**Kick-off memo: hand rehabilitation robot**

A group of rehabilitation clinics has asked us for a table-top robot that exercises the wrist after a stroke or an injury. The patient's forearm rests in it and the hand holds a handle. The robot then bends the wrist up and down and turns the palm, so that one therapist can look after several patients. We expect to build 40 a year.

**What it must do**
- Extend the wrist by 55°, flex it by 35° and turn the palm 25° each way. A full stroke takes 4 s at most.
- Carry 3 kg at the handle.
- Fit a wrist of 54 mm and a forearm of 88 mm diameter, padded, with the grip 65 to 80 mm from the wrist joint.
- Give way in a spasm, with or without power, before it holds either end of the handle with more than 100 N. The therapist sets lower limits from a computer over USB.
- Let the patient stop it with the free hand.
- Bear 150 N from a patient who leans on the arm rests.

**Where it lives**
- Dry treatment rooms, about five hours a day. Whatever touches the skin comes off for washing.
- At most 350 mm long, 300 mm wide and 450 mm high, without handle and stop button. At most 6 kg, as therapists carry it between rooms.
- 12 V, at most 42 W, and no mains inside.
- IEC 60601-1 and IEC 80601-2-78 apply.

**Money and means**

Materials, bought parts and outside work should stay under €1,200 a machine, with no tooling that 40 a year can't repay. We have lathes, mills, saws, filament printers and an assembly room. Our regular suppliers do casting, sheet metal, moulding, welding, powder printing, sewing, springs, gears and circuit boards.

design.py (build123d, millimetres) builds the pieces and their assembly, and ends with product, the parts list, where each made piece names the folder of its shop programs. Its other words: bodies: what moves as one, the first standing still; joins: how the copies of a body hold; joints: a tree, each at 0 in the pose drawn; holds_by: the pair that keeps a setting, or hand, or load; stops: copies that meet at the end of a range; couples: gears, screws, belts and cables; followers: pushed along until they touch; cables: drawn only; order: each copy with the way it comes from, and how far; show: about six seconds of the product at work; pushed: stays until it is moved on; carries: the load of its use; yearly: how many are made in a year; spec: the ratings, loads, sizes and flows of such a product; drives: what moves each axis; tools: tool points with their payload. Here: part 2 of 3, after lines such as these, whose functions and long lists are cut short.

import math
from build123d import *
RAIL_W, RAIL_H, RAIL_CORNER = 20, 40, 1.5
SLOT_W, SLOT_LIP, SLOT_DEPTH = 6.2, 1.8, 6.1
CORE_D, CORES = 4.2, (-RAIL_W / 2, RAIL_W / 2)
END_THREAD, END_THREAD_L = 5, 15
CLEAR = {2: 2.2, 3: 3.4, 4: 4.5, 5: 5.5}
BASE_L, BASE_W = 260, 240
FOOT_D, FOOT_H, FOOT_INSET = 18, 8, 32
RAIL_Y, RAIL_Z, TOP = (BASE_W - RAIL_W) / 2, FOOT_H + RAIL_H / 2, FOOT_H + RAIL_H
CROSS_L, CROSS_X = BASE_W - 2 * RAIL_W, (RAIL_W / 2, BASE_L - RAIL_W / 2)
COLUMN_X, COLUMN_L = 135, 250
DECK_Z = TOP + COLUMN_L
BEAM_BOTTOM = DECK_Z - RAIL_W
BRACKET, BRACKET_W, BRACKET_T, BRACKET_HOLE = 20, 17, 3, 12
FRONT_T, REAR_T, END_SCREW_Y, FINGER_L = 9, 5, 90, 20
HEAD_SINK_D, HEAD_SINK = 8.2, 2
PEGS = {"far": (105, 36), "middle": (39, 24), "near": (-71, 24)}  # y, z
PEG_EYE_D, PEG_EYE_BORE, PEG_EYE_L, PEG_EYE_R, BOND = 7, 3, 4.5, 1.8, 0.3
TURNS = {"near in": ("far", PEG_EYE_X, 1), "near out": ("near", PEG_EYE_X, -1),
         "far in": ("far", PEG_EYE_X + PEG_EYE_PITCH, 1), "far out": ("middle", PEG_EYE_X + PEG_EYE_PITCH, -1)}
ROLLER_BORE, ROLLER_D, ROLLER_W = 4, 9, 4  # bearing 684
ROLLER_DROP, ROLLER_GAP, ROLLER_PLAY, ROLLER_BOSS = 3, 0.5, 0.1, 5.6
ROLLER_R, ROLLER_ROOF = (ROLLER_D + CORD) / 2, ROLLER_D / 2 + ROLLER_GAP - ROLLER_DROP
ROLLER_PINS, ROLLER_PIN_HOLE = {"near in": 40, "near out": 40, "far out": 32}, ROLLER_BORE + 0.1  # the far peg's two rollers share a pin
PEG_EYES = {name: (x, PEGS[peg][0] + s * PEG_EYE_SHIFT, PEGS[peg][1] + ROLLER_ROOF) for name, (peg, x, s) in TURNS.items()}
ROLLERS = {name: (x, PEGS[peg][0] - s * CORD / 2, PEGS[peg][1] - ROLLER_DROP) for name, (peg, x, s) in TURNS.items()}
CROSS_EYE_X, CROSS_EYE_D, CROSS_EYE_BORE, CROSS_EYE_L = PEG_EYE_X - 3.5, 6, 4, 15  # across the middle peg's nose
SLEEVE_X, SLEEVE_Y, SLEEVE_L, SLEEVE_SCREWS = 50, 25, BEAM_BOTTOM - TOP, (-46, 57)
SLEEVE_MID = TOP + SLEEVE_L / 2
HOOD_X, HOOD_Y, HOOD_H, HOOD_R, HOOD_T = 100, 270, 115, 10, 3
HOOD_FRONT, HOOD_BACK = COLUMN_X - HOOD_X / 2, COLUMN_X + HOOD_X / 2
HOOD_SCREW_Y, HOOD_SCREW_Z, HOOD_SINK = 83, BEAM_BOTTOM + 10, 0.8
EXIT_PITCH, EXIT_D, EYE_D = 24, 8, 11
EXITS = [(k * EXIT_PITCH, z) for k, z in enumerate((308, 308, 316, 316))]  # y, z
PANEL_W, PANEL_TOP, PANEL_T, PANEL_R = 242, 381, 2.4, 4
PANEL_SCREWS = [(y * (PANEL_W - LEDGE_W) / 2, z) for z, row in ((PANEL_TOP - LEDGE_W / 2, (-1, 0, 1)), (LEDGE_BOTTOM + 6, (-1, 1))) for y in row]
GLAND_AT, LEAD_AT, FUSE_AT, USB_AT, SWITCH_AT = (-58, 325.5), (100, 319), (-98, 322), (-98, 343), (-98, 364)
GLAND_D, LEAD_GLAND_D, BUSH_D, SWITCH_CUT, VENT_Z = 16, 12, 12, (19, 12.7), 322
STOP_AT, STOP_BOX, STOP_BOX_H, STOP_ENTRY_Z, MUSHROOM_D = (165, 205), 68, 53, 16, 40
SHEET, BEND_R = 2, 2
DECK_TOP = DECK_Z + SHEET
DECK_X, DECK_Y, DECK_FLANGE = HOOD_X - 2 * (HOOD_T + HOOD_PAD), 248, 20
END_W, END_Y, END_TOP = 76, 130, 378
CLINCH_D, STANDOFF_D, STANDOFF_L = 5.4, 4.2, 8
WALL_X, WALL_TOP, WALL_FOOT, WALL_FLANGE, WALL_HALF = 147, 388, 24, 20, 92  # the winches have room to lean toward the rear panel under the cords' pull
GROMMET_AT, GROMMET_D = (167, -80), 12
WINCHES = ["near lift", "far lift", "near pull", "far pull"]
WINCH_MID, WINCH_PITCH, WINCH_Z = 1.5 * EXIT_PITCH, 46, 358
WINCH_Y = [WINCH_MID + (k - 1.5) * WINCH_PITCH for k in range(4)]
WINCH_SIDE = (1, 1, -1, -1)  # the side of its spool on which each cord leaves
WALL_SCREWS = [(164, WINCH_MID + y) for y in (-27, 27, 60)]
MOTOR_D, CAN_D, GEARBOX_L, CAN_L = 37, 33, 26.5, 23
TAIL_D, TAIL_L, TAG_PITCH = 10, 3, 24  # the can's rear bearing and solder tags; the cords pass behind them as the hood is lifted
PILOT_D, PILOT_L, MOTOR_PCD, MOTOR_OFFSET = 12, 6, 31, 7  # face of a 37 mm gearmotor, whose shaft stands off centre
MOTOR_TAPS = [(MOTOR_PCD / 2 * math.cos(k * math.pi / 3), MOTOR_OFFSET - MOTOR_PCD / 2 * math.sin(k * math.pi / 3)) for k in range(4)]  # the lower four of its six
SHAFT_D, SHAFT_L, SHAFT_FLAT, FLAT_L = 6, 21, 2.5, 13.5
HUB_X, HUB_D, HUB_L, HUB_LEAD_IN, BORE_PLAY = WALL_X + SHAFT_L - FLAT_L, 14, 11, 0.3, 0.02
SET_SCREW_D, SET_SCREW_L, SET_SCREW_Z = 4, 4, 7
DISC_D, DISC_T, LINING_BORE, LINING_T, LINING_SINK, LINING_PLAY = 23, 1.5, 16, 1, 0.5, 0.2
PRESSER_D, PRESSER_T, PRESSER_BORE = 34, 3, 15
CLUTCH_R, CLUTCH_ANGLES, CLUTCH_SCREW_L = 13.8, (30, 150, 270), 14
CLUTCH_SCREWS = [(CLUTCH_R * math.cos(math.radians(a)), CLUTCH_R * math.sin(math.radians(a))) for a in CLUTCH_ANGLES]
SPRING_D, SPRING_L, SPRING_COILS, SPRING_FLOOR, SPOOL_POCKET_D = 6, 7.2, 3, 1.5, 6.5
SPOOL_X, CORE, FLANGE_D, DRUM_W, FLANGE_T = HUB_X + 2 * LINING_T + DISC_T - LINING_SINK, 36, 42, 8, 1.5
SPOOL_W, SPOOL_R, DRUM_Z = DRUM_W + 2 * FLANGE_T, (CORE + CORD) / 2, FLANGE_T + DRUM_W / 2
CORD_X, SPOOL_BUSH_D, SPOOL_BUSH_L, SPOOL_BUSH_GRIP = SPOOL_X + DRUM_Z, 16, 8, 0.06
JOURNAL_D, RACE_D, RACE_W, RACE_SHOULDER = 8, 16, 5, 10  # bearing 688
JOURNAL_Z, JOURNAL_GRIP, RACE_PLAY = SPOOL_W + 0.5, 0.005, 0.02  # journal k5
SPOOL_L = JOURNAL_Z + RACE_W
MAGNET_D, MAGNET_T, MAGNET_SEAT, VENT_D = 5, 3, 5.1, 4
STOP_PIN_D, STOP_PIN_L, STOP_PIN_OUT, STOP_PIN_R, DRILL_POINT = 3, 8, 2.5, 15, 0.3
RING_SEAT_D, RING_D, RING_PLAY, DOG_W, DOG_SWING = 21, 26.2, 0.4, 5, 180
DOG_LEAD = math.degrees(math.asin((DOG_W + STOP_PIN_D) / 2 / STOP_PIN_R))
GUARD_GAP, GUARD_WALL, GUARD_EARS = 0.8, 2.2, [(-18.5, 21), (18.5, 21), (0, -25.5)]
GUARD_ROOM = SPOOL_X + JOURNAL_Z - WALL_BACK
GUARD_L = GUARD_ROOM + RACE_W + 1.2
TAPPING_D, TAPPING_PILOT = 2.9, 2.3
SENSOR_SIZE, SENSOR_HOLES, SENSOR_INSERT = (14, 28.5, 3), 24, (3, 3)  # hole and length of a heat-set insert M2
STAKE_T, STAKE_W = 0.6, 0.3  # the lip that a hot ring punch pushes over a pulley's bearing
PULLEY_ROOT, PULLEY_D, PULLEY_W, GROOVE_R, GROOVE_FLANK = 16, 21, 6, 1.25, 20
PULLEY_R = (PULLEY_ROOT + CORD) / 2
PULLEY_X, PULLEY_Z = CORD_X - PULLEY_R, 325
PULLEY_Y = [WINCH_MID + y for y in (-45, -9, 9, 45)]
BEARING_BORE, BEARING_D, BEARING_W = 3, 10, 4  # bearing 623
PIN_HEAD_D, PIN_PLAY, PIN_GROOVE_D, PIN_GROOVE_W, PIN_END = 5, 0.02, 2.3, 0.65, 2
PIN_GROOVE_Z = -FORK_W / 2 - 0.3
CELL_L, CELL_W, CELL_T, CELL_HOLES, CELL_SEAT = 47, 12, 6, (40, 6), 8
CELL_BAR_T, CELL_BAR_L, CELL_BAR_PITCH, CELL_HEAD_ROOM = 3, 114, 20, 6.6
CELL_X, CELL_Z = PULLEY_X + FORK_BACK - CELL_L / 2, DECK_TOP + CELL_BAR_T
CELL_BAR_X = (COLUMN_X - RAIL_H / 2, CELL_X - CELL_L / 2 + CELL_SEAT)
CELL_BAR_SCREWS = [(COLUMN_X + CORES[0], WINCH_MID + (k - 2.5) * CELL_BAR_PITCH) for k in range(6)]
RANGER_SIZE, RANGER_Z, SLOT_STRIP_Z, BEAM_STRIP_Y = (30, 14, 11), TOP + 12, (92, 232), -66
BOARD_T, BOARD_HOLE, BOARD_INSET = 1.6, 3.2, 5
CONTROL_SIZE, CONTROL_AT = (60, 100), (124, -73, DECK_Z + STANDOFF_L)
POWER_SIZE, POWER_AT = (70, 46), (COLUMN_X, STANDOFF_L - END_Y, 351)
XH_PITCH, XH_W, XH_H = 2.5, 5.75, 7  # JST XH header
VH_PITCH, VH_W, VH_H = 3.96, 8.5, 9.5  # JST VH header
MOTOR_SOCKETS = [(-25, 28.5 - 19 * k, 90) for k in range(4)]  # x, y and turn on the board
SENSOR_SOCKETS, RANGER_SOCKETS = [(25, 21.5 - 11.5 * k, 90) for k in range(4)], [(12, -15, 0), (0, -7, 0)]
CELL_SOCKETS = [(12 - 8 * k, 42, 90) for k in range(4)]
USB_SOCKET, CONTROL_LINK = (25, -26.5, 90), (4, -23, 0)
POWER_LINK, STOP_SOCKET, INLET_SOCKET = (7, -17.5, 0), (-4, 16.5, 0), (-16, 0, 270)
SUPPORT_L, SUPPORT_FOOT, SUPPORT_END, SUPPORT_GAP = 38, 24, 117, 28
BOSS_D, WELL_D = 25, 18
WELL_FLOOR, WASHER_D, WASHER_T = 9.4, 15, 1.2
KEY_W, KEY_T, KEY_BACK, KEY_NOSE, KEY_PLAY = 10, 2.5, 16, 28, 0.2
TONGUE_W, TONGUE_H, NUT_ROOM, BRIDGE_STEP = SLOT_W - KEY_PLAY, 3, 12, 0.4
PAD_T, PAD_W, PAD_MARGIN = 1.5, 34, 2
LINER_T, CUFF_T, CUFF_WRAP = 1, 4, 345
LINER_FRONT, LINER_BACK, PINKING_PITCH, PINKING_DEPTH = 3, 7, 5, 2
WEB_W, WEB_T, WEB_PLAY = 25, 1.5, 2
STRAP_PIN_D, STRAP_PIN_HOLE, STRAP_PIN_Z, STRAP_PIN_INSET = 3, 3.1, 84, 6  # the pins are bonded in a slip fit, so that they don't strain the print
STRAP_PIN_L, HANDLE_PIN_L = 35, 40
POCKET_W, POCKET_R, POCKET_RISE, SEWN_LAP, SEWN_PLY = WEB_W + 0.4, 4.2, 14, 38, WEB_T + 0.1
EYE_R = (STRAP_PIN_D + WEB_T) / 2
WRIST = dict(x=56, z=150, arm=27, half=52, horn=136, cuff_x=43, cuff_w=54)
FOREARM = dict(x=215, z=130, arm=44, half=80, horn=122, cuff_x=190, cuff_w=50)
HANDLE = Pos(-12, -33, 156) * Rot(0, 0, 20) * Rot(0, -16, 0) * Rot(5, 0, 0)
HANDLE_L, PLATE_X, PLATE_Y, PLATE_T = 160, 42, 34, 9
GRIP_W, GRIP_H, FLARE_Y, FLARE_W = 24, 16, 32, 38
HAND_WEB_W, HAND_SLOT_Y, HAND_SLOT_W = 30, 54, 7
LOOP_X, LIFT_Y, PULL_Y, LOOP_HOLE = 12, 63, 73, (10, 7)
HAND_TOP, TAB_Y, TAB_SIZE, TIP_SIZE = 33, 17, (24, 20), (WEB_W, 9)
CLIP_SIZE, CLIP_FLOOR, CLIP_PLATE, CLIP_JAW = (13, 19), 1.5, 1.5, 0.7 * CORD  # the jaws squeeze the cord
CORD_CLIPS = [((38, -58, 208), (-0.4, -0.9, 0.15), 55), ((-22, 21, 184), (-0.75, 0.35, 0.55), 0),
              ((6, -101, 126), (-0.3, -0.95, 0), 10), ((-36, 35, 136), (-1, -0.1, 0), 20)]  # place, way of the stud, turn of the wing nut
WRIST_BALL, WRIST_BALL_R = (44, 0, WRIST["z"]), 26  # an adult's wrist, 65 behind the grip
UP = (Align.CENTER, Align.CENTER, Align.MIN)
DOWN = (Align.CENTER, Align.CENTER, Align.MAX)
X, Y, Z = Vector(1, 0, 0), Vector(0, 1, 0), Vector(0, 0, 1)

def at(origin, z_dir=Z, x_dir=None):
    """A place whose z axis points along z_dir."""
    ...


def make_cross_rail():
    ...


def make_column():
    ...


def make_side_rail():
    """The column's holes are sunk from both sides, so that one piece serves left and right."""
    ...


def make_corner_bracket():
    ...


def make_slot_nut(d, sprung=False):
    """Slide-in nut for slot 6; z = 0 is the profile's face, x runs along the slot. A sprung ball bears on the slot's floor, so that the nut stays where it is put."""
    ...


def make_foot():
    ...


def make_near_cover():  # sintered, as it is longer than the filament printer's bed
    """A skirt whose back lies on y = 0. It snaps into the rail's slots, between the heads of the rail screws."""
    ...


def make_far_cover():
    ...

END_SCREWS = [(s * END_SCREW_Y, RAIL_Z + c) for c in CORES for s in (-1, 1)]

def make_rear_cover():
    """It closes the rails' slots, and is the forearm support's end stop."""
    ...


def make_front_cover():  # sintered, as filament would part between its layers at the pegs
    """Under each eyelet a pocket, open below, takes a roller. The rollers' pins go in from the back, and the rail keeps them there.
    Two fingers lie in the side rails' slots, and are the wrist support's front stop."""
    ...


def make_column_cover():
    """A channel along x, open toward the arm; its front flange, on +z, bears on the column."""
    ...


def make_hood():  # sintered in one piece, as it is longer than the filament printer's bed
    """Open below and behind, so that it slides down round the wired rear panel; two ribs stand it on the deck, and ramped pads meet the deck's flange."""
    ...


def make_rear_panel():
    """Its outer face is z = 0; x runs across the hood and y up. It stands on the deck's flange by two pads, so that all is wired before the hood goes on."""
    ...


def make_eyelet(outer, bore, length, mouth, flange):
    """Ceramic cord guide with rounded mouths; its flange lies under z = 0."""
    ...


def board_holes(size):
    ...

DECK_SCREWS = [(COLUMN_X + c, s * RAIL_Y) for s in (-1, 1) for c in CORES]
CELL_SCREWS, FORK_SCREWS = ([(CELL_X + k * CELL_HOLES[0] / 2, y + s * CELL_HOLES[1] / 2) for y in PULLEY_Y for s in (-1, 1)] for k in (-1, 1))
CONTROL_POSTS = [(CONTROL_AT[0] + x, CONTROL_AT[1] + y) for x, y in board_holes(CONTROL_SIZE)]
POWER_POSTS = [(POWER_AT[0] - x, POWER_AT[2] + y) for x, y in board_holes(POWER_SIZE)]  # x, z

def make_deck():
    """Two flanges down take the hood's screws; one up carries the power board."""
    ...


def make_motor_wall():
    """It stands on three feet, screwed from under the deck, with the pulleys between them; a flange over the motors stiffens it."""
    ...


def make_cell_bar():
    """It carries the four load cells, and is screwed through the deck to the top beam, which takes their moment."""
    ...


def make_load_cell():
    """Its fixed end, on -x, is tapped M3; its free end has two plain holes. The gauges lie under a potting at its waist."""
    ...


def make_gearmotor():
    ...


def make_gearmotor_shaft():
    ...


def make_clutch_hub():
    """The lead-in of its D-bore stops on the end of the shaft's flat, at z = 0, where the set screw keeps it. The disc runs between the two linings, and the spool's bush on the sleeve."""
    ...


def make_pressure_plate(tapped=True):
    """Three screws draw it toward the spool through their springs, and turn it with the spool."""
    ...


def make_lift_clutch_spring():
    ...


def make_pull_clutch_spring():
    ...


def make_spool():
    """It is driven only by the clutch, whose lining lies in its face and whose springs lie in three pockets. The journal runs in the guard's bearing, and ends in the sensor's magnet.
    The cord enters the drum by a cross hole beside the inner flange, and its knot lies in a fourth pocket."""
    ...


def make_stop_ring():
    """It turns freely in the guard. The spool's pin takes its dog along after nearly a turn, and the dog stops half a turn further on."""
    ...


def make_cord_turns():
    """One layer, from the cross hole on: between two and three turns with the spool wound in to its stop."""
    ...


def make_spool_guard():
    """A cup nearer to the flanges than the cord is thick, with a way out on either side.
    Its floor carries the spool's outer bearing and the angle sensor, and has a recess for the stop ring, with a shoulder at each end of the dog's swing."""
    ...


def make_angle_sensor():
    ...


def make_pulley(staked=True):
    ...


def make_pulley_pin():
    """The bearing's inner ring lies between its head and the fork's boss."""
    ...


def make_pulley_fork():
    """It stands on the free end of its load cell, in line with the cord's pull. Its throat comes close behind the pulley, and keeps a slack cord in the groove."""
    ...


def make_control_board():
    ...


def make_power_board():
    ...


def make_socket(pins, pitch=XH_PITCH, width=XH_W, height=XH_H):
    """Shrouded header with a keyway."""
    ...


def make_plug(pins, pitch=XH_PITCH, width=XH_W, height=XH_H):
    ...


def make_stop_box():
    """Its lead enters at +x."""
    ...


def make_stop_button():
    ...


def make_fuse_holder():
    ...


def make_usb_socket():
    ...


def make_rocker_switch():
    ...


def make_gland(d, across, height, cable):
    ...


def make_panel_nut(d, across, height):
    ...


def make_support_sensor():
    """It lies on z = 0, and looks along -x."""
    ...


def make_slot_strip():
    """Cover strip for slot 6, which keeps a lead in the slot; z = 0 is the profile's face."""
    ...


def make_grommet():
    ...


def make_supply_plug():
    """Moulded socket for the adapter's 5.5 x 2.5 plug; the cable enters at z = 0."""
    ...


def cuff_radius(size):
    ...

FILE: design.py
def support_half(size):
    """The far half; the near one is the same piece turned round. z = 0 lies on the rail."""
    inner, half, horn = SUPPORT_GAP / 2, size["half"], size["horn"] - TOP
    with BuildPart() as part:
        with BuildSketch(Plane.YZ) as side:
            Polygon((inner, 0), (SUPPORT_END, 0), (SUPPORT_END, SUPPORT_FOOT), (half, SUPPORT_FOOT), (half, horn), (inner, horn), align=None)
            fillet([v for v in side.vertices() if v.X == half], 6)
            fillet([v for v in side.vertices() if v.X == SUPPORT_END and v.Y > 0], 5)
        extrude(amount=SUPPORT_L / 2, both=True)
        ends = part.faces().filter_by(Axis.X)
        fillet([e for f in ends for e in f.edges() if e.center().Z > 1 and e.center().Y > inner + 1], 3.5)
        with BuildPart() as boss:
            with Locations((0, RAIL_Y)):
                Cylinder(BOSS_D / 2, SUPPORT_FOOT, align=UP)
            fillet(boss.edges().sort_by(Axis.Z)[-1], 1.5)
        with Locations(at((0, 0, size["z"] - TOP), X)):
            Hole(cuff_radius(size) + PAD_T)
        with Locations((0, RAIL_Y, SUPPORT_FOOT)):
            CounterBoreHole(CLEAR[5] / 2, WELL_D / 2, SUPPORT_FOOT - WELL_FLOOR, SUPPORT_FOOT)
        with Locations((0, RAIL_Y)):
            Box(SUPPORT_L, KEY_W + KEY_PLAY, KEY_T, align=UP, mode=Mode.SUBTRACT)
            for steps, width in enumerate((KEY_W + KEY_PLAY, CLEAR[5]), 1):  # two steps, by which the printer bridges to the screw's hole
                Box(CLEAR[5], width, KEY_T + steps * BRIDGE_STEP, align=UP, mode=Mode.SUBTRACT)
        y, z = half - STRAP_PIN_INSET, STRAP_PIN_Z - TOP
        with BuildSketch(Plane.YZ):  # the pocket for a strap's eye
            Polygon((y - POCKET_R, z - POCKET_R), (half, z - POCKET_R), (half, z + POCKET_RISE), (y - POCKET_R, z + 1), align=None)
        extrude(amount=POCKET_W / 2, both=True, mode=Mode.SUBTRACT)
        with Locations(at((0, y, z), X)):
            Hole(STRAP_PIN_HOLE / 2)
    return part.part


def make_wrist_support():
    return support_half(WRIST)


def make_forearm_support():
    return support_half(FOREARM)


def make_support_key():
    """It lies in a support's sole, and slides in the rail's slot on both sides of the nut. Its nose, on +x, can pass under the column."""
    with BuildPart() as part:
        with Locations((-KEY_BACK, 0)):
            Box(KEY_BACK + SUPPORT_L / 2, KEY_W, KEY_T, align=(Align.MIN, Align.CENTER, Align.MIN))
            Box(KEY_BACK + KEY_NOSE, TONGUE_W, TONGUE_H, align=(Align.MIN, Align.CENTER, Align.MAX))
        Box(NUT_ROOM, KEY_W, TONGUE_H, align=DOWN, mode=Mode.SUBTRACT)
        with Locations((SUPPORT_L / 2, 0)):
            Box(KEY_NOSE, KEY_W, KEY_PLAY, align=(Align.MIN, Align.CENTER, Align.MAX), mode=Mode.SUBTRACT)
        Hole(CLEAR[5] / 2)
    return part.part


def band_path(*wheels):
    """The middle line of a band drawn round wheels (y, z, radius; positive turns left, 0 is an end): start, end and heading of each straight."""
    straights = []
    for (y0, z0, r0), (y1, z1, r1) in zip(wheels, wheels[1:]):
        heading = math.atan2(z1 - z0, y1 - y0) - math.asin((r1 - r0) / math.hypot(y1 - y0, z1 - z0))
        left = Vector(-math.sin(heading), math.cos(heading))
        straights.append((Vector(y0, z0) - left * r0, Vector(y1, z1) - left * r1, heading))
    return straights


def band_line(wheels):
    straights = band_path(*wheels)
    with BuildLine() as line:
        for start, end, _ in straights:
            Line(start, end)
        for (_, end, heading), (start, _, _) in zip(straights, straights[1:]):
            TangentArc(end, start, tangent=(math.cos(heading), math.sin(heading)))
    return line.wire()


def band(wheels, width):
    with BuildPart() as part:
        with BuildSketch(Plane.YZ):
            trace(band_line(wheels), line_width=WEB_T)
        extrude(amount=width / 2, both=True)
    return part.part


def with_eye(pin, *wheels):
    """A band that starts at a pin."""
    beside = [(y, z, r - math.copysign(SEWN_PLY, pin[2])) for y, z, r in wheels[:-1]]
    lap = 0
    for k, (start, end, heading) in enumerate(band_path(*beside), 1):
        lap += (end - start).length
        if lap > SEWN_LAP - 2 or k == len(beside) - 1:
            tip = end - (end - start).normalized() * min(max(lap - SEWN_LAP, 2), (end - start).length - 2)
            return [(tip.X, tip.Y, 0), *((y, z, -r) for y, z, r in beside[k - 1::-1]), pin, *wheels]


def arm_strap(size, layer, *tail):
    """From the pin in the far half, up its side, over its horn and round the cuff."""
    lie, half = WEB_T / 2, size["half"]
    return with_eye((half - STRAP_PIN_INSET, STRAP_PIN_Z, -EYE_R), (half - 4, STRAP_PIN_Z + POCKET_RISE, 4 + lie), (half - 6, size["horn"] - 6, 6 + lie + 0.2),
                    (0, size["z"], cuff_radius(size) + lie + layer * WEB_T), *tail)


def inner_arm_strap(size):
    """It ends 45 degrees past the top of the cuff; turned round, it serves the near half."""
    tip = Vector(cuff_radius(size) + WEB_T / 2, 2).rotate(Axis.Z, 135)
    return arm_strap(size, 0, (tip.X, size["z"] + tip.Y, 0))


# Each strap is two halves, each on a steel pin. The outer half, loops inward, is drawn tight over the inner one, hooks outward, and its tail hangs free.
WRIST_STRAP = arm_strap(WRIST, 1, (-4, 118, 56), (-92, 104, -30), (-103, 87, -13), (-119, 84, 0))
FOREARM_STRAP = arm_strap(FOREARM, 1, (-112, 159, -48), (-110, 109, 0))
INNER_WRIST_STRAP, INNER_FOREARM_STRAP = inner_arm_strap(WRIST), inner_arm_strap(FOREARM)
SLOT_EDGE, HAND_ARCH, HAND_FLANK = (HAND_SLOT_Y - 6, 2.5, 5.2), (5, HAND_TOP - 42, 42), (29, HAND_TOP - 19, 19 - WEB_T)  # y, z, radius
HAND_STRAP = with_eye((-HAND_SLOT_Y, 0, -EYE_R), (-SLOT_EDGE[0], SLOT_EDGE[1], -SLOT_EDGE[2]), (*HAND_ARCH[:2], -HAND_ARCH[2]), (29, HAND_TOP, 0))
INNER_STRAP = with_eye((HAND_SLOT_Y, 0, EYE_R), SLOT_EDGE, HAND_FLANK, (*HAND_ARCH[:2], HAND_ARCH[2] - WEB_T), (-15, HAND_TOP - 6.7, 0))
INNER_STRAP.remove(SLOT_EDGE)  # only its sewn end bears on the slot's edge


def make_wrist_strap():
    return band(WRIST_STRAP, WEB_W)


def make_forearm_strap():
    return band(FOREARM_STRAP, WEB_W)


def make_inner_wrist_strap():
    return band(INNER_WRIST_STRAP, WEB_W)


def make_inner_forearm_strap():
    return band(INNER_FOREARM_STRAP, WEB_W)


def make_hand_strap():
    return band(HAND_STRAP, HAND_WEB_W)


def make_inner_hand_strap():
    return band(INNER_STRAP, HAND_WEB_W)


def patch(size, corner):
    with BuildPart() as part:
        with BuildSketch():
            RectangleRounded(*size, corner)
        extrude(amount=WEB_T)
    return part.part


def make_strap_tab():
    return patch(TAB_SIZE, 4)


def make_strap_tip():
    return patch(TIP_SIZE, 1)


def wrap(inner, thickness, width, arc=CUFF_WRAP):
    """A strip rolled round the z axis."""
    with BuildPart() as part:
        with BuildSketch(Plane.XZ):
            with Locations((inner, 0)):
                Rectangle(thickness, width, align=Align.MIN)
        revolve(axis=Axis.Z, revolution_arc=arc)
    return part.part


def liner_size(size):
    return size["arm"], LINER_T, LINER_FRONT + size["cuff_w"] + LINER_BACK


def cuff_size(size):
    return size["arm"] + LINER_T, CUFF_T, size["cuff_w"]


def pad_span(size):
    """Where a cradle's hook tape begins and ends, in degrees from the bottom."""
    radius = cuff_radius(size) + PAD_T
    margin = PAD_MARGIN / radius
    return round(math.degrees(math.asin(SUPPORT_GAP / 2 / radius) + margin)), round(math.degrees(math.acos((size["z"] - size["horn"]) / radius) - margin))


def pad_size(size):
    start, end = pad_span(size)
    return cuff_radius(size), PAD_T, PAD_W, end - start


def pinking(size):
    """The number of notches in a liner's rear edge."""
    return round(math.radians(CUFF_WRAP) * size["arm"] / PINKING_PITCH)


def liner(size):
    inner, thickness, width = liner_size(size)
    count = pinking(size)
    with BuildPart() as part:
        add(wrap(inner, thickness, width))
        with BuildSketch(*[Plane.YZ.rotated((0, 0, (k + 0.5) * CUFF_WRAP / count)).offset(inner - 1) for k in range(count)]):
            Polygon((0, width - PINKING_DEPTH), (PINKING_DEPTH, width), (-PINKING_DEPTH, width), align=None)
        extrude(amount=thickness + 2, mode=Mode.SUBTRACT)
    return part.part


def make_wrist_liner():
    return liner(WRIST)


def make_wrist_cuff():
    return wrap(*cuff_size(WRIST))


def make_forearm_liner():
    return liner(FOREARM)


def make_forearm_cuff():
    return wrap(*cuff_size(FOREARM))


def make_wrist_pad():
    return wrap(*pad_size(WRIST))


def make_forearm_pad():
    return wrap(*pad_size(FOREARM))


# ======== Handle

def handle_plan():
    """The grip flares into the plates, so that the rails beside each strap slot run straight on into it."""
    neck = HANDLE_L / 2 - PLATE_Y
    with BuildSketch() as plan:
        with Locations((0, neck)):
            RectangleRounded(PLATE_X, PLATE_Y, 4, align=(Align.CENTER, Align.MIN))
        Polygon((GRIP_W / 2 - 3, FLARE_Y), (FLARE_W / 2, neck + 1), (-FLARE_W / 2, neck + 1), (3 - GRIP_W / 2, FLARE_Y), align=None)
        mirror(about=Plane.XZ)
    return plan.sketch


def make_handle():
    """A grip between two plates; it keeps its full depth up to their slots. Each plate has a slot with the strap's pin, and two pairs of holes, for the lifting and the pulling cord."""
    with BuildPart() as part:
        extrude(handle_plan(), PLATE_T / 2, both=True)
        chamfer(part.edges().filter_by(Axis.Z, reverse=True), 0.8)
        with BuildPart() as bar:
            with BuildSketch(Plane.XZ) as grip:
                with Locations((0, PLATE_T / 2)):
                    Rectangle(GRIP_W, GRIP_H, align=(Align.CENTER, Align.MAX))
                fillet(grip.vertices().group_by(Axis.Y)[0], 9)
                chamfer(grip.vertices().group_by(Axis.Y)[-1], 2.5)
            extrude(amount=HAND_SLOT_Y - HAND_SLOT_W / 2 - 0.5, both=True)
            chamfer([e for end in bar.faces().filter_by(Axis.Y) for e in end.edges()], 1)
        for s in (-1, 1):
            with BuildSketch():
                with Locations((0, s * HAND_SLOT_Y)):
                    RectangleRounded(HAND_WEB_W + WEB_PLAY, HAND_SLOT_W, 1.5)
                with Locations(*[(x, s * y) for x in (-LOOP_X, LOOP_X) for y in (LIFT_Y, PULL_Y)]):
                    SlotOverall(*LOOP_HOLE)
            extrude(amount=PLATE_T, both=True, mode=Mode.SUBTRACT)
            with Locations((0, s * PULL_Y, PLATE_T / 2), (0, s * LIFT_Y, -PLATE_T / 2)):
                Box(2 * LOOP_X, 4, 6, mode=Mode.SUBTRACT)  # the loops lie sunk
            with Locations((0, s * (HAND_SLOT_Y - HAND_SLOT_W / 2), PLATE_T / 2)):
                Box(HAND_WEB_W + 0.4, 1.4, 1.4, rotation=(45, 0, 0), mode=Mode.SUBTRACT)
            with Locations(at((0, s * HAND_SLOT_Y, 0), X)):
                Hole(STRAP_PIN_HOLE / 2)
    return part.part


def make_clip_body():
    """Simplex clip: a tray with lips and an M4 stud; the cord passes on both sides of the stud, along y."""
    with BuildPart() as part:
        with BuildSketch(Plane.XY.offset(-CLIP_JAW / 2)):
            RectangleRounded(*CLIP_SIZE, 4)
        extrude(amount=-CLIP_FLOOR)
        with Locations(*[(s * (CLIP_SIZE[0] - 1.2) / 2, 0, -CLIP_JAW / 2) for s in (-1, 1)]):
            Box(1.2, CLIP_SIZE[1] - 8, 4, align=UP)
        with Locations((0, 0, -CLIP_JAW / 2)):
            Cylinder(2, 10, align=UP)
    return part.part


def make_clip_plate():
    with BuildPart() as part:
        with BuildSketch(Plane.XY.offset(CLIP_JAW / 2)):
            RectangleRounded(CLIP_SIZE[0] - 2.8, CLIP_SIZE[1] - 3, 3)
            Circle(2.15, mode=Mode.SUBTRACT)
        extrude(amount=CLIP_PLATE)
    return part.part


def make_wing_nut():
    with BuildPart() as part:
        Cone(4, 3.2, 5.2, align=UP)
        with BuildSketch(Plane.XZ) as wings:
            for s in (-1, 1):
                Polygon(*[(s * x, z) for x, z in ((2.5, 1.2), (4, 1.2), (10, 6.5), (10, 10.4), (6, 10.4), (2.5, 5))][::s], align=None)
            fillet([v for v in wings.vertices() if abs(v.X) > 5], 1.8)
        extrude(amount=0.8, both=True)
        Hole(2)
    return part.part



def make_test_forearm():
    rows = [(WRIST_BALL[0] + 3, WRIST), (104, WRIST), (150, FOREARM), (290, FOREARM)]
    with BuildPart() as part:
        for (x0, size), (x1, _) in (rows[:2], rows[2:]):
            with Locations(at((x0, 0, size["z"]), X)):
                Cylinder(size["arm"] - 0.1, x1 - x0, align=UP)
        fillet(part.edges().sort_by(Axis.X)[-1], 30)
        for k in range(9):
            t = k / 8
            blend = t * t * (3 - 2 * t)
            with BuildSketch(Plane.YZ.offset(rows[1][0] + t * (rows[2][0] - rows[1][0]))):
                with Locations((0, WRIST["z"] + blend * (FOREARM["z"] - WRIST["z"]))):
                    Circle(WRIST["arm"] - 0.2 + blend * (FOREARM["arm"] - WRIST["arm"]))
        loft()
        with Locations(WRIST_BALL):
            Sphere(WRIST_BALL_R + 0.1, rotation=(0, 90, 0), mode=Mode.SUBTRACT)
    return part.part


def make_test_wrist():
    """Half of the wrist's ball."""
    with BuildPart() as part:
        Sphere(WRIST_BALL_R)
        split(bisect_by=Plane.XY.offset(0.05))
    return part.part


PALM = [(52, 9, -19, 17, 13), (38, 8, -4, 25, 18), (20, 7, 12, 40, 18), (0, 6, 17, 45, 16), (-11, 6, 16, 43, 14), (-18, 7, 14, 37, 9)]  # x, y, z, half width, half height
FINGERS = [(33, 17, 9.3, -20), (15, 17, 9.6, -20), (-3, 14, 9.2, -13), (-20, 9, 8, -6)]  # y, height of the knuckle, radius, height of the tip


def make_test_hand():
    """In the handle's frame, with a socket for the wrist's ball."""
    with BuildPart() as part:
        for x, y, z, a, b in PALM:
            with BuildSketch(Plane.YZ.offset(x)):
                with Locations((y, z)):
                    Ellipse(a, b, rotation=9)
        loft()
        with Locations((HANDLE.inverse() * Pos(*WRIST_BALL)).position):
            Sphere(WRIST_BALL_R + 0.1, mode=Mode.SUBTRACT)
        arcs = [([(-13, y, z), (-24, y, (z + tip) / 2 + 3), (-21, y, tip)], r) for y, z, r, tip in FINGERS]
        for points, r in [*arcs, ([(32, 18, -2), (26, 35, -8), (24, 32, -22)], 9)]:
            with BuildLine() as bone:
                ThreePointArc(*points)
            with BuildSketch(Plane(bone.line @ 0, z_dir=bone.line % 0)):
                Circle(r - 0.3)
            sweep(path=bone.line)
            with Locations(points[0], points[-1]):
                Sphere(r)
        Box(GRIP_W + 0.2, HANDLE_L, PLATE_T, mode=Mode.SUBTRACT)
        extrude(handle_plan(), PLATE_T / 2, both=True, mode=Mode.SUBTRACT)
        with BuildSketch(Plane.YZ):  # the strap presses into the back of the hand
            Rectangle(HANDLE_L, 2 * HAND_TOP, align=(Align.CENTER, Align.MIN))
            under = SEWN_PLY + WEB_T / 2
            edge, arch, flank = ((y, z, r - under) for y, z, r in (SLOT_EDGE, HAND_ARCH, HAND_FLANK))
            back = band_line([(edge[0] + edge[2], 0, 0), edge, flank, arch, (-edge[0], *edge[1:]), (-edge[0] - edge[2], 0, 0)])
            make_face([*back.edges(), Edge.make_line(back @ 0, back @ 1)], mode=Mode.SUBTRACT)
        extrude(amount=HAND_WEB_W / 2, both=True, mode=Mode.SUBTRACT)
    return part.part


# ======== Standard parts

def make_screw(d, length, head_d, head_h, domed=False):
    with BuildPart() as part:
        Cylinder(head_d / 2, head_h, align=UP)
        fillet(part.edges().sort_by(Axis.Z)[-1], head_h * (0.8 if domed else 0.1))
        Cylinder(d / 2, length, align=DOWN)
        chamfer(part.edges().sort_by(Axis.Z)[0], 0.1 * d)
        with BuildSketch(Plane.XY.offset(head_h)):
            RegularPolygon(d * (0.31 if domed else 0.4), 6, major_radius=False)
        extrude(amount=-0.55 * head_h, mode=Mode.SUBTRACT)
    return part.part


def make_cap_screw(d, length):
    return make_screw(d, length, 1.5 * d + 1, d)


def make_button_screw(d, length):
    return make_screw(d, length, 1.9 * d, 0.55 * d, domed=True)


def make_ring(outer, bore, z0, z1):
    with BuildPart() as part:
        with BuildSketch(Plane.XY.offset(z0)):
            Circle(outer / 2)
            Circle(bore / 2, mode=Mode.SUBTRACT)
        extrude(amount=z1 - z0)
    return part.part


def make_pin(d, z0, z1):
    with BuildPart() as part:
        with Locations((0, 0, z0)):
            Cylinder(d / 2, z1 - z0, align=UP)
        chamfer(part.edges().filter_by(GeomType.CIRCLE), 0.1 * min(d, z1 - z0))
    return part.part


def make_clinch_nut():
    with BuildPart() as part:
        Cylinder(7.9 / 2, 2, align=UP)
        Cylinder(CLINCH_D / 2, 0.9, align=DOWN)
        Hole(2)
    return part.part


def make_e_clip():
    with BuildPart() as part:
        add(make_ring(6, PIN_GROOVE_D, 0, 0.6))
        Box(3, 1.9, 2, align=(Align.MIN, Align.CENTER, Align.CENTER), mode=Mode.SUBTRACT)
    return part.part


# ======== Cords and wrist

def spot(place, *point):
    return (place * Pos(*point)).position


# The handle has no pivot but the patient's wrist, whose own ligaments hold the hand sideways. Each end of the handle rises about a line through the wrist and the other end.
HANDLE_ENDS = [spot(HANDLE, 0, s * LIFT_Y, 0) - Vector(WRIST_BALL) for s in (-1, 1)]
END_AXES, END_RANGE = [HANDLE_ENDS[1].normalized(), -HANDLE_ENDS[0].normalized()], (-30, 48)
WRIST_HINGES = [("near end, first half", "wrist support", "wrist", 0, 0.5), ("far end", "wrist", "carpus", 1, 1), ("near end, second half", "carpus", "hand", 0, 0.5)]  # name, on, moves, end, share
CORD_ANCHORS = [(HOOD_FRONT, *EXITS[0]), (HOOD_FRONT, *EXITS[1]), PEG_EYES["near out"], PEG_EYES["far out"]]


def wound(k, near, far):
    """Degrees that winch k winds in when the handle's ends have risen by these angles."""
    end, anchor = (Vector(p) - Vector(WRIST_BALL) for p in (spot(HANDLE, 0, (-1, 1)[k % 2] * (LIFT_Y, PULL_Y)[k // 2], 0), CORD_ANCHORS[k]))
    risen = end
    for *_, side, share in WRIST_HINGES[::-1]:
        risen = risen.rotate(Axis((0, 0, 0), END_AXES[side]), share * (near, far)[side])
    return math.degrees(((end - anchor).length - (risen - anchor).length) / SPOOL_R)


# Wound fully in, each spool meets its stop: the lifting ones with both ends fully up, the pulling ones with both fully down, where the handle is still 14 mm off the wrist support.
# That is 66 degrees of extension and 41 of flexion; on the same stops the palm turns 37 degrees one way and 29 the other.
# With a spool at its stop and the hand at the patient's limit, the therapist tightens that cord's clip, and so sets the stop for this patient.
# The controller then stores the places of the wrist support's halves from their sensors. If either changes by 3 mm, it drops the motor rail until the clips are set anew.
# The four cords' lengths also give the hand's sideways angle, and the program gives way when that has changed by 10 degrees.
LIMITS = [END_RANGE[1], END_RANGE[1], END_RANGE[0], END_RANGE[0]]
WOUND_IN = [math.floor(wound(k, limit, limit)) for k, limit in enumerate(LIMITS)]
RATIOS = [turn / limit for turn, limit in zip(WOUND_IN, LIMITS)]  # degrees of a spool to one of its end, on average


# ======== Places

side_rails = [Pos(0, -RAIL_Y, RAIL_Z), Pos(0, RAIL_Y, RAIL_Z) * Rot(180, 0, 0)]
cross_rails = [at((x, -CROSS_L / 2, RAIL_Z), Z, Y) for x in CROSS_X] + [at((COLUMN_X, -CROSS_L / 2, DECK_Z - RAIL_W / 2), X, Y)]
columns = [at((COLUMN_X, s * RAIL_Y, TOP), X, Z) for s in (-1, 1)]
rail_screws = [at((x, s * (BASE_W / 2 - SLOT_DEPTH), RAIL_Z + c), s * Y) for s in (-1, 1) for x in CROSS_X for c in CORES]
column_screws = [at((x, y, FOOT_H + SLOT_DEPTH), -Z) for x, y in DECK_SCREWS]
brackets = [Pos(COLUMN_X + c, s * CROSS_L / 2, BEAM_BOTTOM) * Rot(0, 0, 90 + 90 * s) for s in (-1, 1) for c in CORES]
bracket_faces = [b * f for f in (at((0, BRACKET_HOLE, 0), -Z, Y), at((0, 0, -BRACKET_HOLE), Y, Z)) for b in brackets]
foot_faces = [at((x, s * RAIL_Y, FOOT_H), -Z, X) for x in (FOOT_INSET, BASE_L - FOOT_INSET) for s in (-1, 1)]
front_faces = [at((0, y, z), -X, Y) for y, z in END_SCREWS]
rear_faces = [at((BASE_L, y, z), X, Y) for y, z in END_SCREWS]
sleeves = [at((COLUMN_X, s * RAIL_Y, SLEEVE_MID), -X, -s * Z) for s in (-1, 1)]
sleeve_faces = [s * Pos(x, 0, RAIL_H / 2) for x in SLEEVE_SCREWS for s in sleeves]
hood_faces = [at((COLUMN_X + k * HOOD_X / 2, s * HOOD_SCREW_Y, HOOD_SCREW_Z), k * X) for k in (-1, 1) for s in (-1, 1)]
supports = [Pos(size["x"], 0, TOP) * Rot(0, 0, turn) for size in (WRIST, FOREARM) for turn in (180, 0)]
support_faces = [s * Pos(0, RAIL_Y) for s in supports]
support_sizes = [WRIST, WRIST, FOREARM, FOREARM]
keys = [at(face.position, Z, math.copysign(1, COLUMN_X - face.position.X) * X) for face in support_faces]
strap_pins = [s * at((0, size["half"] - STRAP_PIN_INSET, STRAP_PIN_Z - TOP), X) for s, size in zip(supports, support_sizes)]
pads = [s * at((-PAD_W / 2, 0, size["z"] - TOP), X, -Z) * Rot(0, 0, pad_span(size)[0]) for s, size in zip(supports, support_sizes)]
motors = [at((WALL_X, y, WINCH_Z), X, Y) for y in WINCH_Y]
spools = [at((SPOOL_X, y, WINCH_Z), X, Y) * Rot(0, 0, s * (DOG_SWING / 2 - DOG_LEAD - turn)) for y, s, turn in zip(WINCH_Y, WINCH_SIDE, WOUND_IN)]
hubs = [spool * Pos(0, 0, HUB_X - SPOOL_X) for spool in spools]
spring_seats = [spool * Pos(x, y, SPRING_FLOOR) for spool in spools for x, y in CLUTCH_SCREWS]
stop_rings = [m * Pos(0, 0, SHEET + GUARD_ROOM + RING_PLAY / 2) * Rot(0, 0, s * DOG_SWING / 2) for m, s in zip(motors, WINCH_SIDE)]
cell_bar_faces = [Pos(x, y, DECK_Z) * Rot(0, 0, 90) for x, y in CELL_BAR_SCREWS]
rollers = [at(place, X) * Pos(0, 0, -ROLLER_W / 2) for place in ROLLERS.values()]
roller_pins = [at((0, *ROLLERS[name][1:]), -X) for name in ROLLER_PINS]
rangers = [at((COLUMN_X, s * CROSS_L / 2, RANGER_Z), -s * Y, X) for s in (-1, 1)]
ranger_faces = [r * Pos(c, 0) * Rot(0, 0, 90) for r in rangers for c in CORES]
slot_strips = [at((COLUMN_X + CORES[1], s * CROSS_L / 2, SLOT_STRIP_Z[0]), -s * Y, Z) for s in (-1, 1)] + [at((COLUMN_X + RAIL_H / 2, BEAM_STRIP_Y, DECK_Z - RAIL_W / 2), X, Y)]
tail_start, tail_end, _ = band_path(*WRIST_STRAP)[-1]
strap_tip = at((WRIST["x"], tail_end.X, tail_end.Y), (0, tail_end.Y - tail_start.Y, tail_start.X - tail_end.X), X) * Pos(0, TIP_SIZE[1] / 2, WEB_T / 2)
sensors = [m * Pos(0, 0, SHEET + GUARD_L) for m in motors]

sensor_holes = [sensor * Pos(0, s * SENSOR_HOLES / 2) for sensor in sensors for s in (-1, 1)]
axles = [at((PULLEY_X, y, PULLEY_Z), Y, Z) for y in PULLEY_Y]
control, power = Pos(*CONTROL_AT), at(POWER_AT, Y, -X)
panel = at((HOOD_BACK, 0, 0), X, Y)
panel_holes = [at((HOOD_BACK, y, z), X, Y) for y, z in PANEL_SCREWS]
gland, lead_gland, fuse, usb, switch = (at((HOOD_BACK, y, z), X, Y) for y, z in (GLAND_AT, LEAD_AT, FUSE_AT, USB_AT, SWITCH_AT))
stop_box = Pos(*STOP_AT) * Rot(0, 0, 45)
stop, box_gland = stop_box * Pos(0, 0, STOP_BOX_H), stop_box * at((STOP_BOX / 2, 0, STOP_ENTRY_Z), X, Y)
behind = at((0, 0, -PANEL_T), -Z, X)
clips = [at(place, way, (Z - Vector(way).normalized() * Vector(way).normalized().Z).cross(Vector(way))) for place, way, _ in CORD_CLIPS]
supply_plug = at((-10, 208, 7), (0.42, 0.9, 0))


def on_board(board, x, y, turn):
    return board * Pos(x, y, BOARD_T) * Rot(0, 0, turn)


def round_arm(size, rim=0):
    return at((size["cuff_x"] - rim, 0, size["z"]), X, (0, 1, 1.5))


two_pin = [on_board(control, *s) for s in MOTOR_SOCKETS]
three_pin = [on_board(control, *s) for s in (*SENSOR_SOCKETS, *RANGER_SOCKETS)]
four_pin = [on_board(control, *s) for s in (*CELL_SOCKETS, USB_SOCKET)]
six_pin = [on_board(control, *CONTROL_LINK), on_board(power, *POWER_LINK)]
stop_pins, inlet_pins = on_board(power, *STOP_SOCKET), on_board(power, *INLET_SOCKET)

if __name__ == "__main__":
    def each(places, piece, shift=Pos()):
        return [place * shift * piece for place in places]

    nut_m4, m4x8, m3x6 = make_slot_nut(4, sprung=True), make_button_screw(4, 8), make_button_screw(3, 6)
    tapping, clinch, standoff = make_screw(TAPPING_D, 9.5, 5.5, 2.4, domed=True), make_clinch_nut(), make_ring(STANDOFF_D, 3, 0, STANDOFF_L)
    bush_nut = make_panel_nut(BUSH_D, 15, 3)
    assembly = Compound(children=[
        *each(side_rails, make_side_rail()),  # Side rail
        *each(cross_rails, make_cross_rail()),  # Cross rail
        *each(columns, make_column()),  # Column
        *each(rail_screws, make_cap_screw(5, 25)),  # Rail screw
        *each(column_screws, make_cap_screw(5, 45)),  # Column screw
        *each(brackets, make_corner_bracket()),  # Corner bracket
        *each(bracket_faces, nut_m4),  # Bracket nut
        *each(bracket_faces, make_cap_screw(4, 8), Pos(0, 0, BRACKET_T)),  # Bracket screw
        *each(foot_faces, make_foot(), Rot(180, 0, 0)),  # Foot
        *each(foot_faces, nut_m4),  # Foot nut
        *each(foot_faces, m4x8, Pos(0, 0, 3)),  # Foot screw
        Pos() * make_front_cover(),  # Front cover-1
        *each(front_faces, nut_m4),  # Front nut
        *each(front_faces, make_button_screw(4, 12), Pos(0, 0, FRONT_T - HEAD_SINK)),  # Front screw
        *each([Pos(*place) for place in PEG_EYES.values()], make_eyelet(PEG_EYE_D, PEG_EYE_BORE, PEG_EYE_L, PEG_EYE_R, 0)),  # Peg eyelet
        *each(rollers, make_ring(ROLLER_BOSS, ROLLER_BORE, 0, ROLLER_W)),  # Roller inner ring
        *each(rollers, make_ring(ROLLER_D, 6.1, 0, ROLLER_W)),  # Roller outer ring
        *each(roller_pins[:2], make_pin(ROLLER_BORE, 0, ROLLER_PINS["near in"])),  # Roller pin
        roller_pins[2] * make_pin(ROLLER_BORE, 0, ROLLER_PINS["far out"]),  # Short roller pin-1
        at((CROSS_EYE_X, *PEGS["middle"]), Y) * Pos(0, 0, -CROSS_EYE_L / 2) * make_eyelet(CROSS_EYE_D, CROSS_EYE_BORE, CROSS_EYE_L, 0.8, 0),  # Cross eyelet-1
        Pos(0, -BASE_W / 2) * make_near_cover(),  # Near cover-1
        Pos(0, BASE_W / 2) * make_far_cover(),  # Far cover-1
        Pos(BASE_L, 0) * Rot(0, 0, 90) * make_rear_cover(),  # Rear cover-1
        *each(rear_faces, nut_m4),  # Rear nut
        *each(rear_faces, make_button_screw(4, 10), Pos(0, 0, REAR_T)),  # Rear screw
        *each(sleeves, make_column_cover()),  # Column cover
        *each(sleeve_faces, nut_m4),  # Column cover nut
        *each(sleeve_faces, m4x8, Pos(0, 0, (SLEEVE_X - RAIL_H) / 2 - HEAD_SINK)),  # Column cover screw
        Pos() * make_deck(),  # Deck-1
        *each([Pos(x, y, DECK_TOP) for x, y in DECK_SCREWS], make_button_screw(5, 12)),  # Deck screw
        *each(hood_faces, clinch, at((0, 0, (DECK_X - HOOD_X) / 2 - SHEET), -Z)),  # Hood nut
        *each([Pos(x, y, DECK_TOP + SHEET) for x, y in WALL_SCREWS], clinch),  # Wall nut
        *each([Pos(x, y, DECK_Z) for x, y in CONTROL_POSTS] + [at((x, -END_Y, z), Y) for x, z in POWER_POSTS], standoff),  # Standoff
        Pos(*GROMMET_AT, DECK_Z) * make_grommet(),  # Grommet-1
        Pos(0, 0, DECK_TOP) * make_cell_bar(),  # Cell bar-1
        *each(cell_bar_faces, nut_m4),  # Cell bar nut
        *each(cell_bar_faces, make_button_screw(4, 10), Pos(0, 0, SHEET + CELL_BAR_T)),  # Cell bar screw
        *each([Pos(CELL_X, y, CELL_Z) for y in PULLEY_Y], make_load_cell()),  # Load cell
        *each([at((x, y, DECK_TOP), -Z) for x, y in CELL_SCREWS], make_button_screw(3, 8)),  # Cell screw
        Pos() * make_motor_wall(),  # Motor wall-1
        *each([at((x, y, DECK_Z), -Z) for x, y in WALL_SCREWS], m4x8),  # Wall screw
        *each(motors, make_gearmotor()),  # Gearmotor
        *each(spools, make_gearmotor_shaft(), Pos(0, 0, WALL_X - SPOOL_X)),  # Gearmotor shaft
        *each([m * Pos(u, v, SHEET) for m in motors for u, v in MOTOR_TAPS], m3x6),  # Motor screw
        *each(spools, make_spool()),  # Spool
        *each(spools, make_ring(SPOOL_BUSH_D + SPOOL_BUSH_GRIP, HUB_D, 0, SPOOL_BUSH_L), Pos(0, 0, LINING_SINK)),  # Spool bush
        *each(hubs, make_clutch_hub()),  # Clutch hub
        *each(hubs, make_pin(SET_SCREW_D, -SET_SCREW_L, 0), at((0, SHAFT_FLAT + SET_SCREW_L, SET_SCREW_Z), Y)),  # Set screw
        *each([hub * Pos(0, 0, z) for z in (0, LINING_T + DISC_T) for hub in hubs], make_ring(DISC_D, LINING_BORE, 0, LINING_T)),  # Clutch lining
        *each(hubs, make_pressure_plate(), Pos(0, 0, -PRESSER_T)),  # Pressure plate
        *each(spring_seats[:6], make_lift_clutch_spring()),  # Lift clutch spring
        *each(spring_seats[6:], make_pull_clutch_spring()),  # Pull clutch spring
        *each(spring_seats, make_button_screw(3, CLUTCH_SCREW_L), Pos(0, 0, SPRING_L)),  # Clutch screw
        *each(stop_rings, make_stop_ring()),  # Stop ring
        *each(spools, make_pin(MAGNET_D, 0, MAGNET_T), Pos(0, 0, SPOOL_L - MAGNET_T)),  # Sensor magnet
        *each(spools, make_pin(STOP_PIN_D, 0, STOP_PIN_L), Pos(0, STOP_PIN_R, SPOOL_W + STOP_PIN_OUT - STOP_PIN_L)),  # Stop pin
        *each(spools, make_ring(10.6, JOURNAL_D, 0, RACE_W), Pos(0, 0, JOURNAL_Z)),  # Spool bearing inner ring
        *each(spools, make_ring(RACE_D, 11.1, 0, RACE_W), Pos(0, 0, JOURNAL_Z)),  # Spool bearing outer ring
        *each(spools, make_cord_turns()),  # Cord turns
        *each(motors, make_spool_guard(), Pos(0, 0, SHEET)),  # Spool guard
        *each([m * at((u, v, 0), -Z) for m in motors for u, v in GUARD_EARS], tapping),  # Guard screw
        *each(sensors, make_angle_sensor()),  # Angle sensor
        *each(sensor_holes, make_ring(SENSOR_INSERT[0], 2, -SENSOR_INSERT[1], 0)),  # Sensor insert
        *each(sensor_holes, make_screw(2, 6, 3.8, 2), Pos(0, 0, SENSOR_SIZE[2])),  # Sensor screw
        *each([Pos(PULLEY_X, y, CELL_Z + CELL_T) for y in PULLEY_Y], make_pulley_fork()),  # Pulley fork
        *each([at((x, y, CELL_Z), -Z) for x, y in FORK_SCREWS], make_screw(TAPPING_D, 13, 5.5, 2.4, domed=True)),  # Fork screw
        *each(axles, make_pulley(), Rot(180, 0, 0)),  # Pulley
        *each(axles, make_ring(5.2, BEARING_BORE, 0, BEARING_W), Pos(0, 0, STAKE_T - PULLEY_W / 2)),  # Bearing inner ring
        *each(axles, make_ring(BEARING_D, 5.7, 0, BEARING_W), Pos(0, 0, STAKE_T - PULLEY_W / 2)),  # Bearing outer ring
        *each(axles, make_pulley_pin()),  # Pulley pin
        *each(axles, make_e_clip(), Pos(0, 0, PIN_GROOVE_Z - 0.62) * Rot(0, 0, 180)),  # E-clip
        control * make_control_board(),  # Control board-1
        power * make_power_board(),  # Power board-1
        *each([b * Pos(x, y, BOARD_T) for b, size in ((control, CONTROL_SIZE), (power, POWER_SIZE)) for x, y in board_holes(size)], m3x6),  # Board screw
        *each(six_pin, make_socket(6)),  # Six-pin socket
        *each(six_pin, make_plug(6)),  # Six-pin plug
        *each(three_pin, make_socket(3)),  # Three-pin socket
        *each(three_pin, make_plug(3)),  # Three-pin plug
        *each(two_pin, make_socket(2)),  # Two-pin socket
        *each(two_pin, make_plug(2)),  # Two-pin plug
        *each(four_pin, make_socket(4)),  # Four-pin socket
        *each(four_pin, make_plug(4)),  # Four-pin plug
        stop_pins * make_socket(4, VH_PITCH, VH_W, VH_H),  # Stop socket-1
        stop_pins * make_plug(4, VH_PITCH, VH_W, VH_H),  # Stop plug-1
        inlet_pins * make_socket(2, VH_PITCH, VH_W, VH_H),  # Inlet socket-1
        inlet_pins * make_plug(2, VH_PITCH, VH_W, VH_H),  # Inlet plug-1
        Pos() * make_hood(),  # Hood-1
        *each([at((HOOD_FRONT + HOOD_T, y, z), -X) for y, z in EXITS], make_eyelet(EYE_D, EXIT_D, HOOD_T, 1.2, 1)),  # Hood eyelet
        *each([face * Pos(0, 0, -HOOD_SINK) for face in hood_faces[:2]] + hood_faces[2:], m4x8),  # Hood screw
        *each(panel_holes, make_ring(4, 3, -4, 0), Pos(0, 0, -PANEL_T)),  # Insert
        panel * make_rear_panel(),  # Rear panel-1
        *each(panel_holes, m3x6),  # Panel screw
        gland * make_gland(GLAND_D, 19, 25, 8),  # Gland-1
        gland * behind * make_panel_nut(GLAND_D, 22, 5),  # Gland nut-1
        *each([lead_gland, box_gland], make_gland(LEAD_GLAND_D, 15, 22, 5)),  # Lead gland
        lead_gland * behind * make_panel_nut(LEAD_GLAND_D, 17, 5),  # Lead gland nut-1
        stop_box * make_stop_box(),  # Stop box-1
        stop * make_stop_button(),  # Stop button-1
        fuse * make_fuse_holder(),  # Fuse holder-1
        usb * make_usb_socket(),  # USB socket-1
        *each([fuse, usb], bush_nut, behind),  # Panel nut
        switch * make_rocker_switch(),  # Power switch-1
        supply_plug * make_supply_plug(),  # Supply plug-1
        *each(rangers, make_support_sensor()),  # Support sensor
        *each(ranger_faces, nut_m4),  # Support sensor nut
        *each(ranger_faces, make_button_screw(4, 16), Pos(0, 0, RANGER_SIZE[2])),  # Support sensor screw
        *each(slot_strips, make_slot_strip()),  # Slot strip
        *each(supports[:2], make_wrist_support()),  # Wrist support
        *each(supports[2:], make_forearm_support()),  # Forearm support
        *each(keys, make_support_key()),  # Support key
        *each(strap_pins, make_pin(STRAP_PIN_D, 0, STRAP_PIN_L), Pos(0, 0, -STRAP_PIN_L / 2)),  # Strap pin
        *each(pads[:2], make_wrist_pad()),  # Wrist pad
        *each(pads[2:], make_forearm_pad()),  # Forearm pad
        *each(support_faces, make_slot_nut(5)),  # Support nut
        *each(support_faces, make_ring(WASHER_D, 5.3, 0, WASHER_T), Pos(0, 0, WELL_FLOOR)),  # Support washer
        *each(support_faces, make_cap_screw(5, 16), Pos(0, 0, WELL_FLOOR + WASHER_T)),  # Support screw
        round_arm(WRIST) * make_wrist_cuff(),  # Wrist cuff-1
        round_arm(WRIST, LINER_FRONT) * make_wrist_liner(),  # Wrist liner-1
        Pos(WRIST["x"], 0) * make_wrist_strap(),  # Wrist strap-1
        strap_tip * make_strap_tip(),  # Strap tip-1
        Pos(WRIST["x"], 0) * Rot(0, 0, 180) * make_inner_wrist_strap(),  # Inner wrist strap-1
        round_arm(FOREARM) * make_forearm_cuff(),  # Forearm cuff-1
        round_arm(FOREARM, LINER_FRONT) * make_forearm_liner(),  # Forearm liner-1
        Pos(FOREARM["x"], 0) * make_forearm_strap(),  # Forearm strap-1
        Pos(FOREARM["x"], 0) * Rot(0, 0, 180) * make_inner_forearm_strap(),  # Inner forearm strap-1
        HANDLE * make_handle(),  # Handle-1
        *each([HANDLE * at((0, s * HAND_SLOT_Y, 0), X) for s in (-1, 1)], make_pin(STRAP_PIN_D, 0, HANDLE_PIN_L), Pos(0, 0, -HANDLE_PIN_L / 2)),  # Handle pin
        HANDLE * make_hand_strap(),  # Hand strap-1
        HANDLE * make_inner_hand_strap(),  # Inner hand strap-1
        HANDLE * Pos(3, TAB_Y, HAND_TOP + WEB_T / 2) * make_strap_tab(),  # Strap tab-1
        *each(clips, make_clip_body()),  # Clip body
        *each(clips, make_clip_plate()),  # Clip plate
        *each([c * Pos(0, 0, CLIP_JAW / 2 + CLIP_PLATE) * Rot(0, 0, turn) for c, (_, _, turn) in zip(clips, CORD_CLIPS)], make_wing_nut()),  # Wing nut
        Pos() * make_test_forearm(),  # Test forearm-1
        at(WRIST_BALL, END_AXES[1]) * make_test_wrist(),  # Test wrist-1
        at(WRIST_BALL, -END_AXES[1]) * make_test_wrist(),  # Test carpus-1
        HANDLE * make_test_hand(),  # Test hand-1
    ])


# ======== Product

def many(name, *numbers):
    """Copies by number; one number n gives the first n."""
    first, last = numbers if len(numbers) == 2 else (1, *numbers)
    return [f"{name}-{n}" for n in range(first, last + 1)]


def made(name, material, finish, **more):
    return {name: {"folder": name.lower().replace(" ", "_"), "material": material, "finish": finish, **more}}


def bought(what, *names, **more):
    return {name: {"bought": what, **more} for name in names}


def thread(d, pitch, start, end, male=False):
    return {"male": male, "d": d, "pitch": pitch, "from": list(start), "to": list(end)}


def end_threads(length):
    return [thread(END_THREAD, 0.8, (x, 0, c), (abs(x - END_THREAD_L), 0, c)) for x in (0, length) for c in CORES]


def put(copies, way=None, travel=20, **more):
    step = {"put": [copies] if isinstance(copies, str) else copies, **more}
    return step | {"from": list(way), "travel": travel} if way else step


def way_of(place):
    return place.z_axis.direction


def cable(d, finish, radius, *stations):
    """A cable along straights between stations (body, point), bent to the radius at each corner."""
    points = [Vector(p) for _, p in stations]
    ways = [(b - a).normalized() for a, b in zip(points, points[1:])]
    through = [(stations[0][0], points[0], ways[0])]
    for (body, _), corner, before, after in zip(stations[1:], points[1:], ways, ways[1:]):
        reach = radius * math.tan(math.radians(before.get_angle(after)) / 2)
        through += [(body, corner - before * reach, before), (body, corner + after * reach, after)] if reach > 0.2 else [(body, corner, after)]
    through.append((stations[-1][0], points[-1], ways[-1]))
    return {"d": d, "finish": finish, "through": [[body, [round(v, 2) for v in p], [round(v, 3) for v in w]] for body, p, w in through]}


def on(body, *points):
    return [(body, p) for p in points]


def lead(d, finish, *points):
    return cable(d, finish, 3.1 * d, *on("frame", *points))


def loose_cable(d, finish, *points):
    """A cable that hangs and lies in an easy curve through the points."""
    points = [Vector(p) for p in points]
    steps = [(b - a).normalized() for a, b in zip(points, points[1:])]
    ways = [Vector(*(u + v if u * v > 0 else 0 for u, v in zip(a, b))).normalized() for a, b in zip(steps[:1] + steps, steps + steps[-1:])]
    return {"d": d, "finish": finish, "through": [["frame", [round(v, 2) for v in p], [round(v, 3) for v in w]] for p, w in zip(points, ways)]}


def in_hood(k):
    """A cord from its turns on the spool, round its pulley and out through its eyelet."""
    (y, z), side = EXITS[k], WINCH_Y[k] + WINCH_SIDE[k] * SPOOL_R
    groove = [(PULLEY_X + x * PULLEY_R, PULLEY_Y[k], PULLEY_Z + up * PULLEY_R) for x, up in ((1, 0.5), (1, -0.42), (0.42, -1), (-0.5, -1))]
    return on(f"{WINCHES[k]} spool", (CORD_X, side, WINCH_Z)) + on("frame", *groove, (HOOD_FRONT - 1, y, z - 0.5))


def to_handle(k):
    """Through its clip, round the bar between two holes of the handle, and back through the clip."""
    side, (y, up) = (-1, 1)[k % 2], ((LIFT_Y, 1), (PULL_Y, -1))[k // 2]
    across = math.copysign(3.4, clips[k].x_axis.direction.dot(HANDLE.x_axis.direction))
    along = math.copysign(1, up * clips[k].y_axis.direction.Z)
    hole = lambda x, z: spot(HANDLE, x * LOOP_X, side * y, z * up)
    jaw = lambda x, v: spot(clips[k], x * across, along * v, 0)
    bar = on(("hand", "carpus")[k % 2], hole(0, -5))
    return on("hand", jaw(1, 13), jaw(1, -11), hole(1, 6), hole(1, -5)) + bar + on("hand", hole(-1, -5), hole(-1, 6), jaw(-1, -11), jaw(-1, 13))


def round_roller(name):
    """Down through an eyelet, and a quarter round the roller under it."""
    side, eye, centre = TURNS[name][2], Vector(PEG_EYES[name]), Vector(ROLLERS[name])
    throat = [eye + Vector(0, side * 0.4, z) for z in (PEG_EYE_L + 1, PEG_EYE_L / 2)]
    return [*throat, *(centre + Vector(0, side * y, z) * ROLLER_R for y, z in ((1.1, -0.3), (0.42, -1), (-1, -1)))]


def through_pegs(end, *between):
    """Down through the far peg, across, and up through the peg under that end of the handle."""
    return on("frame", *round_roller(f"{end} in"), *between, *round_roller(f"{end} out")[::-1])


def plug_end(place, out=0, height=XH_H):
    return spot(place, 0, 0, height + 2.8 + out)


def motor_core(k, s):
    """One of a motor's two cores, from its upper or its lower tag."""
    tag, pin = spot(motors[k], 0, MOTOR_OFFSET + s * TAG_PITCH / 2, -GEARBOX_L - CAN_L - TAIL_L / 2), plug_end(two_pin[k]) + Y * s * XH_PITCH / 2
    x, y, z, lane = tag.X, tag.Y + 3.2 * (s + 1), 333 - s, 100 + 4.5 * k
    past_bearing = [(x, y, tag.Z - 7)] * (s > 0)
    run = [(x, y, z), (lane, y - 20, z), (lane, pin.Y + 20, z), (pin.X, pin.Y, z)] if k else [(x, y, 338), pin + Z * 9]
    return lead(1.4, ("black plastic", "red plastic")[s > 0], tag, *past_bearing, *run, pin)


def cell_lead(k):
    """From the cell's fixed end, along the deck under the cords, and up to its socket."""
    start, socket, lane = Vector(CELL_X - CELL_L / 2, PULLEY_Y[k], CELL_Z + 3.6), plug_end(four_pin[k]), 108 - 2.5 * k
    run = [(CELL_BAR_X[0], start.Y, start.Z), (lane, start.Y, CELL_Z), (lane, -4 - 2 * k, CELL_Z), (socket.X - 8, -18, 311)] if k else [(start.X - 7, start.Y, start.Z), (start.X - 7, -18, 312)]
    return lead(2, "white plastic", start, *run, (socket.X - 2, -18, socket.Z + 9), socket + Z * 9, socket)
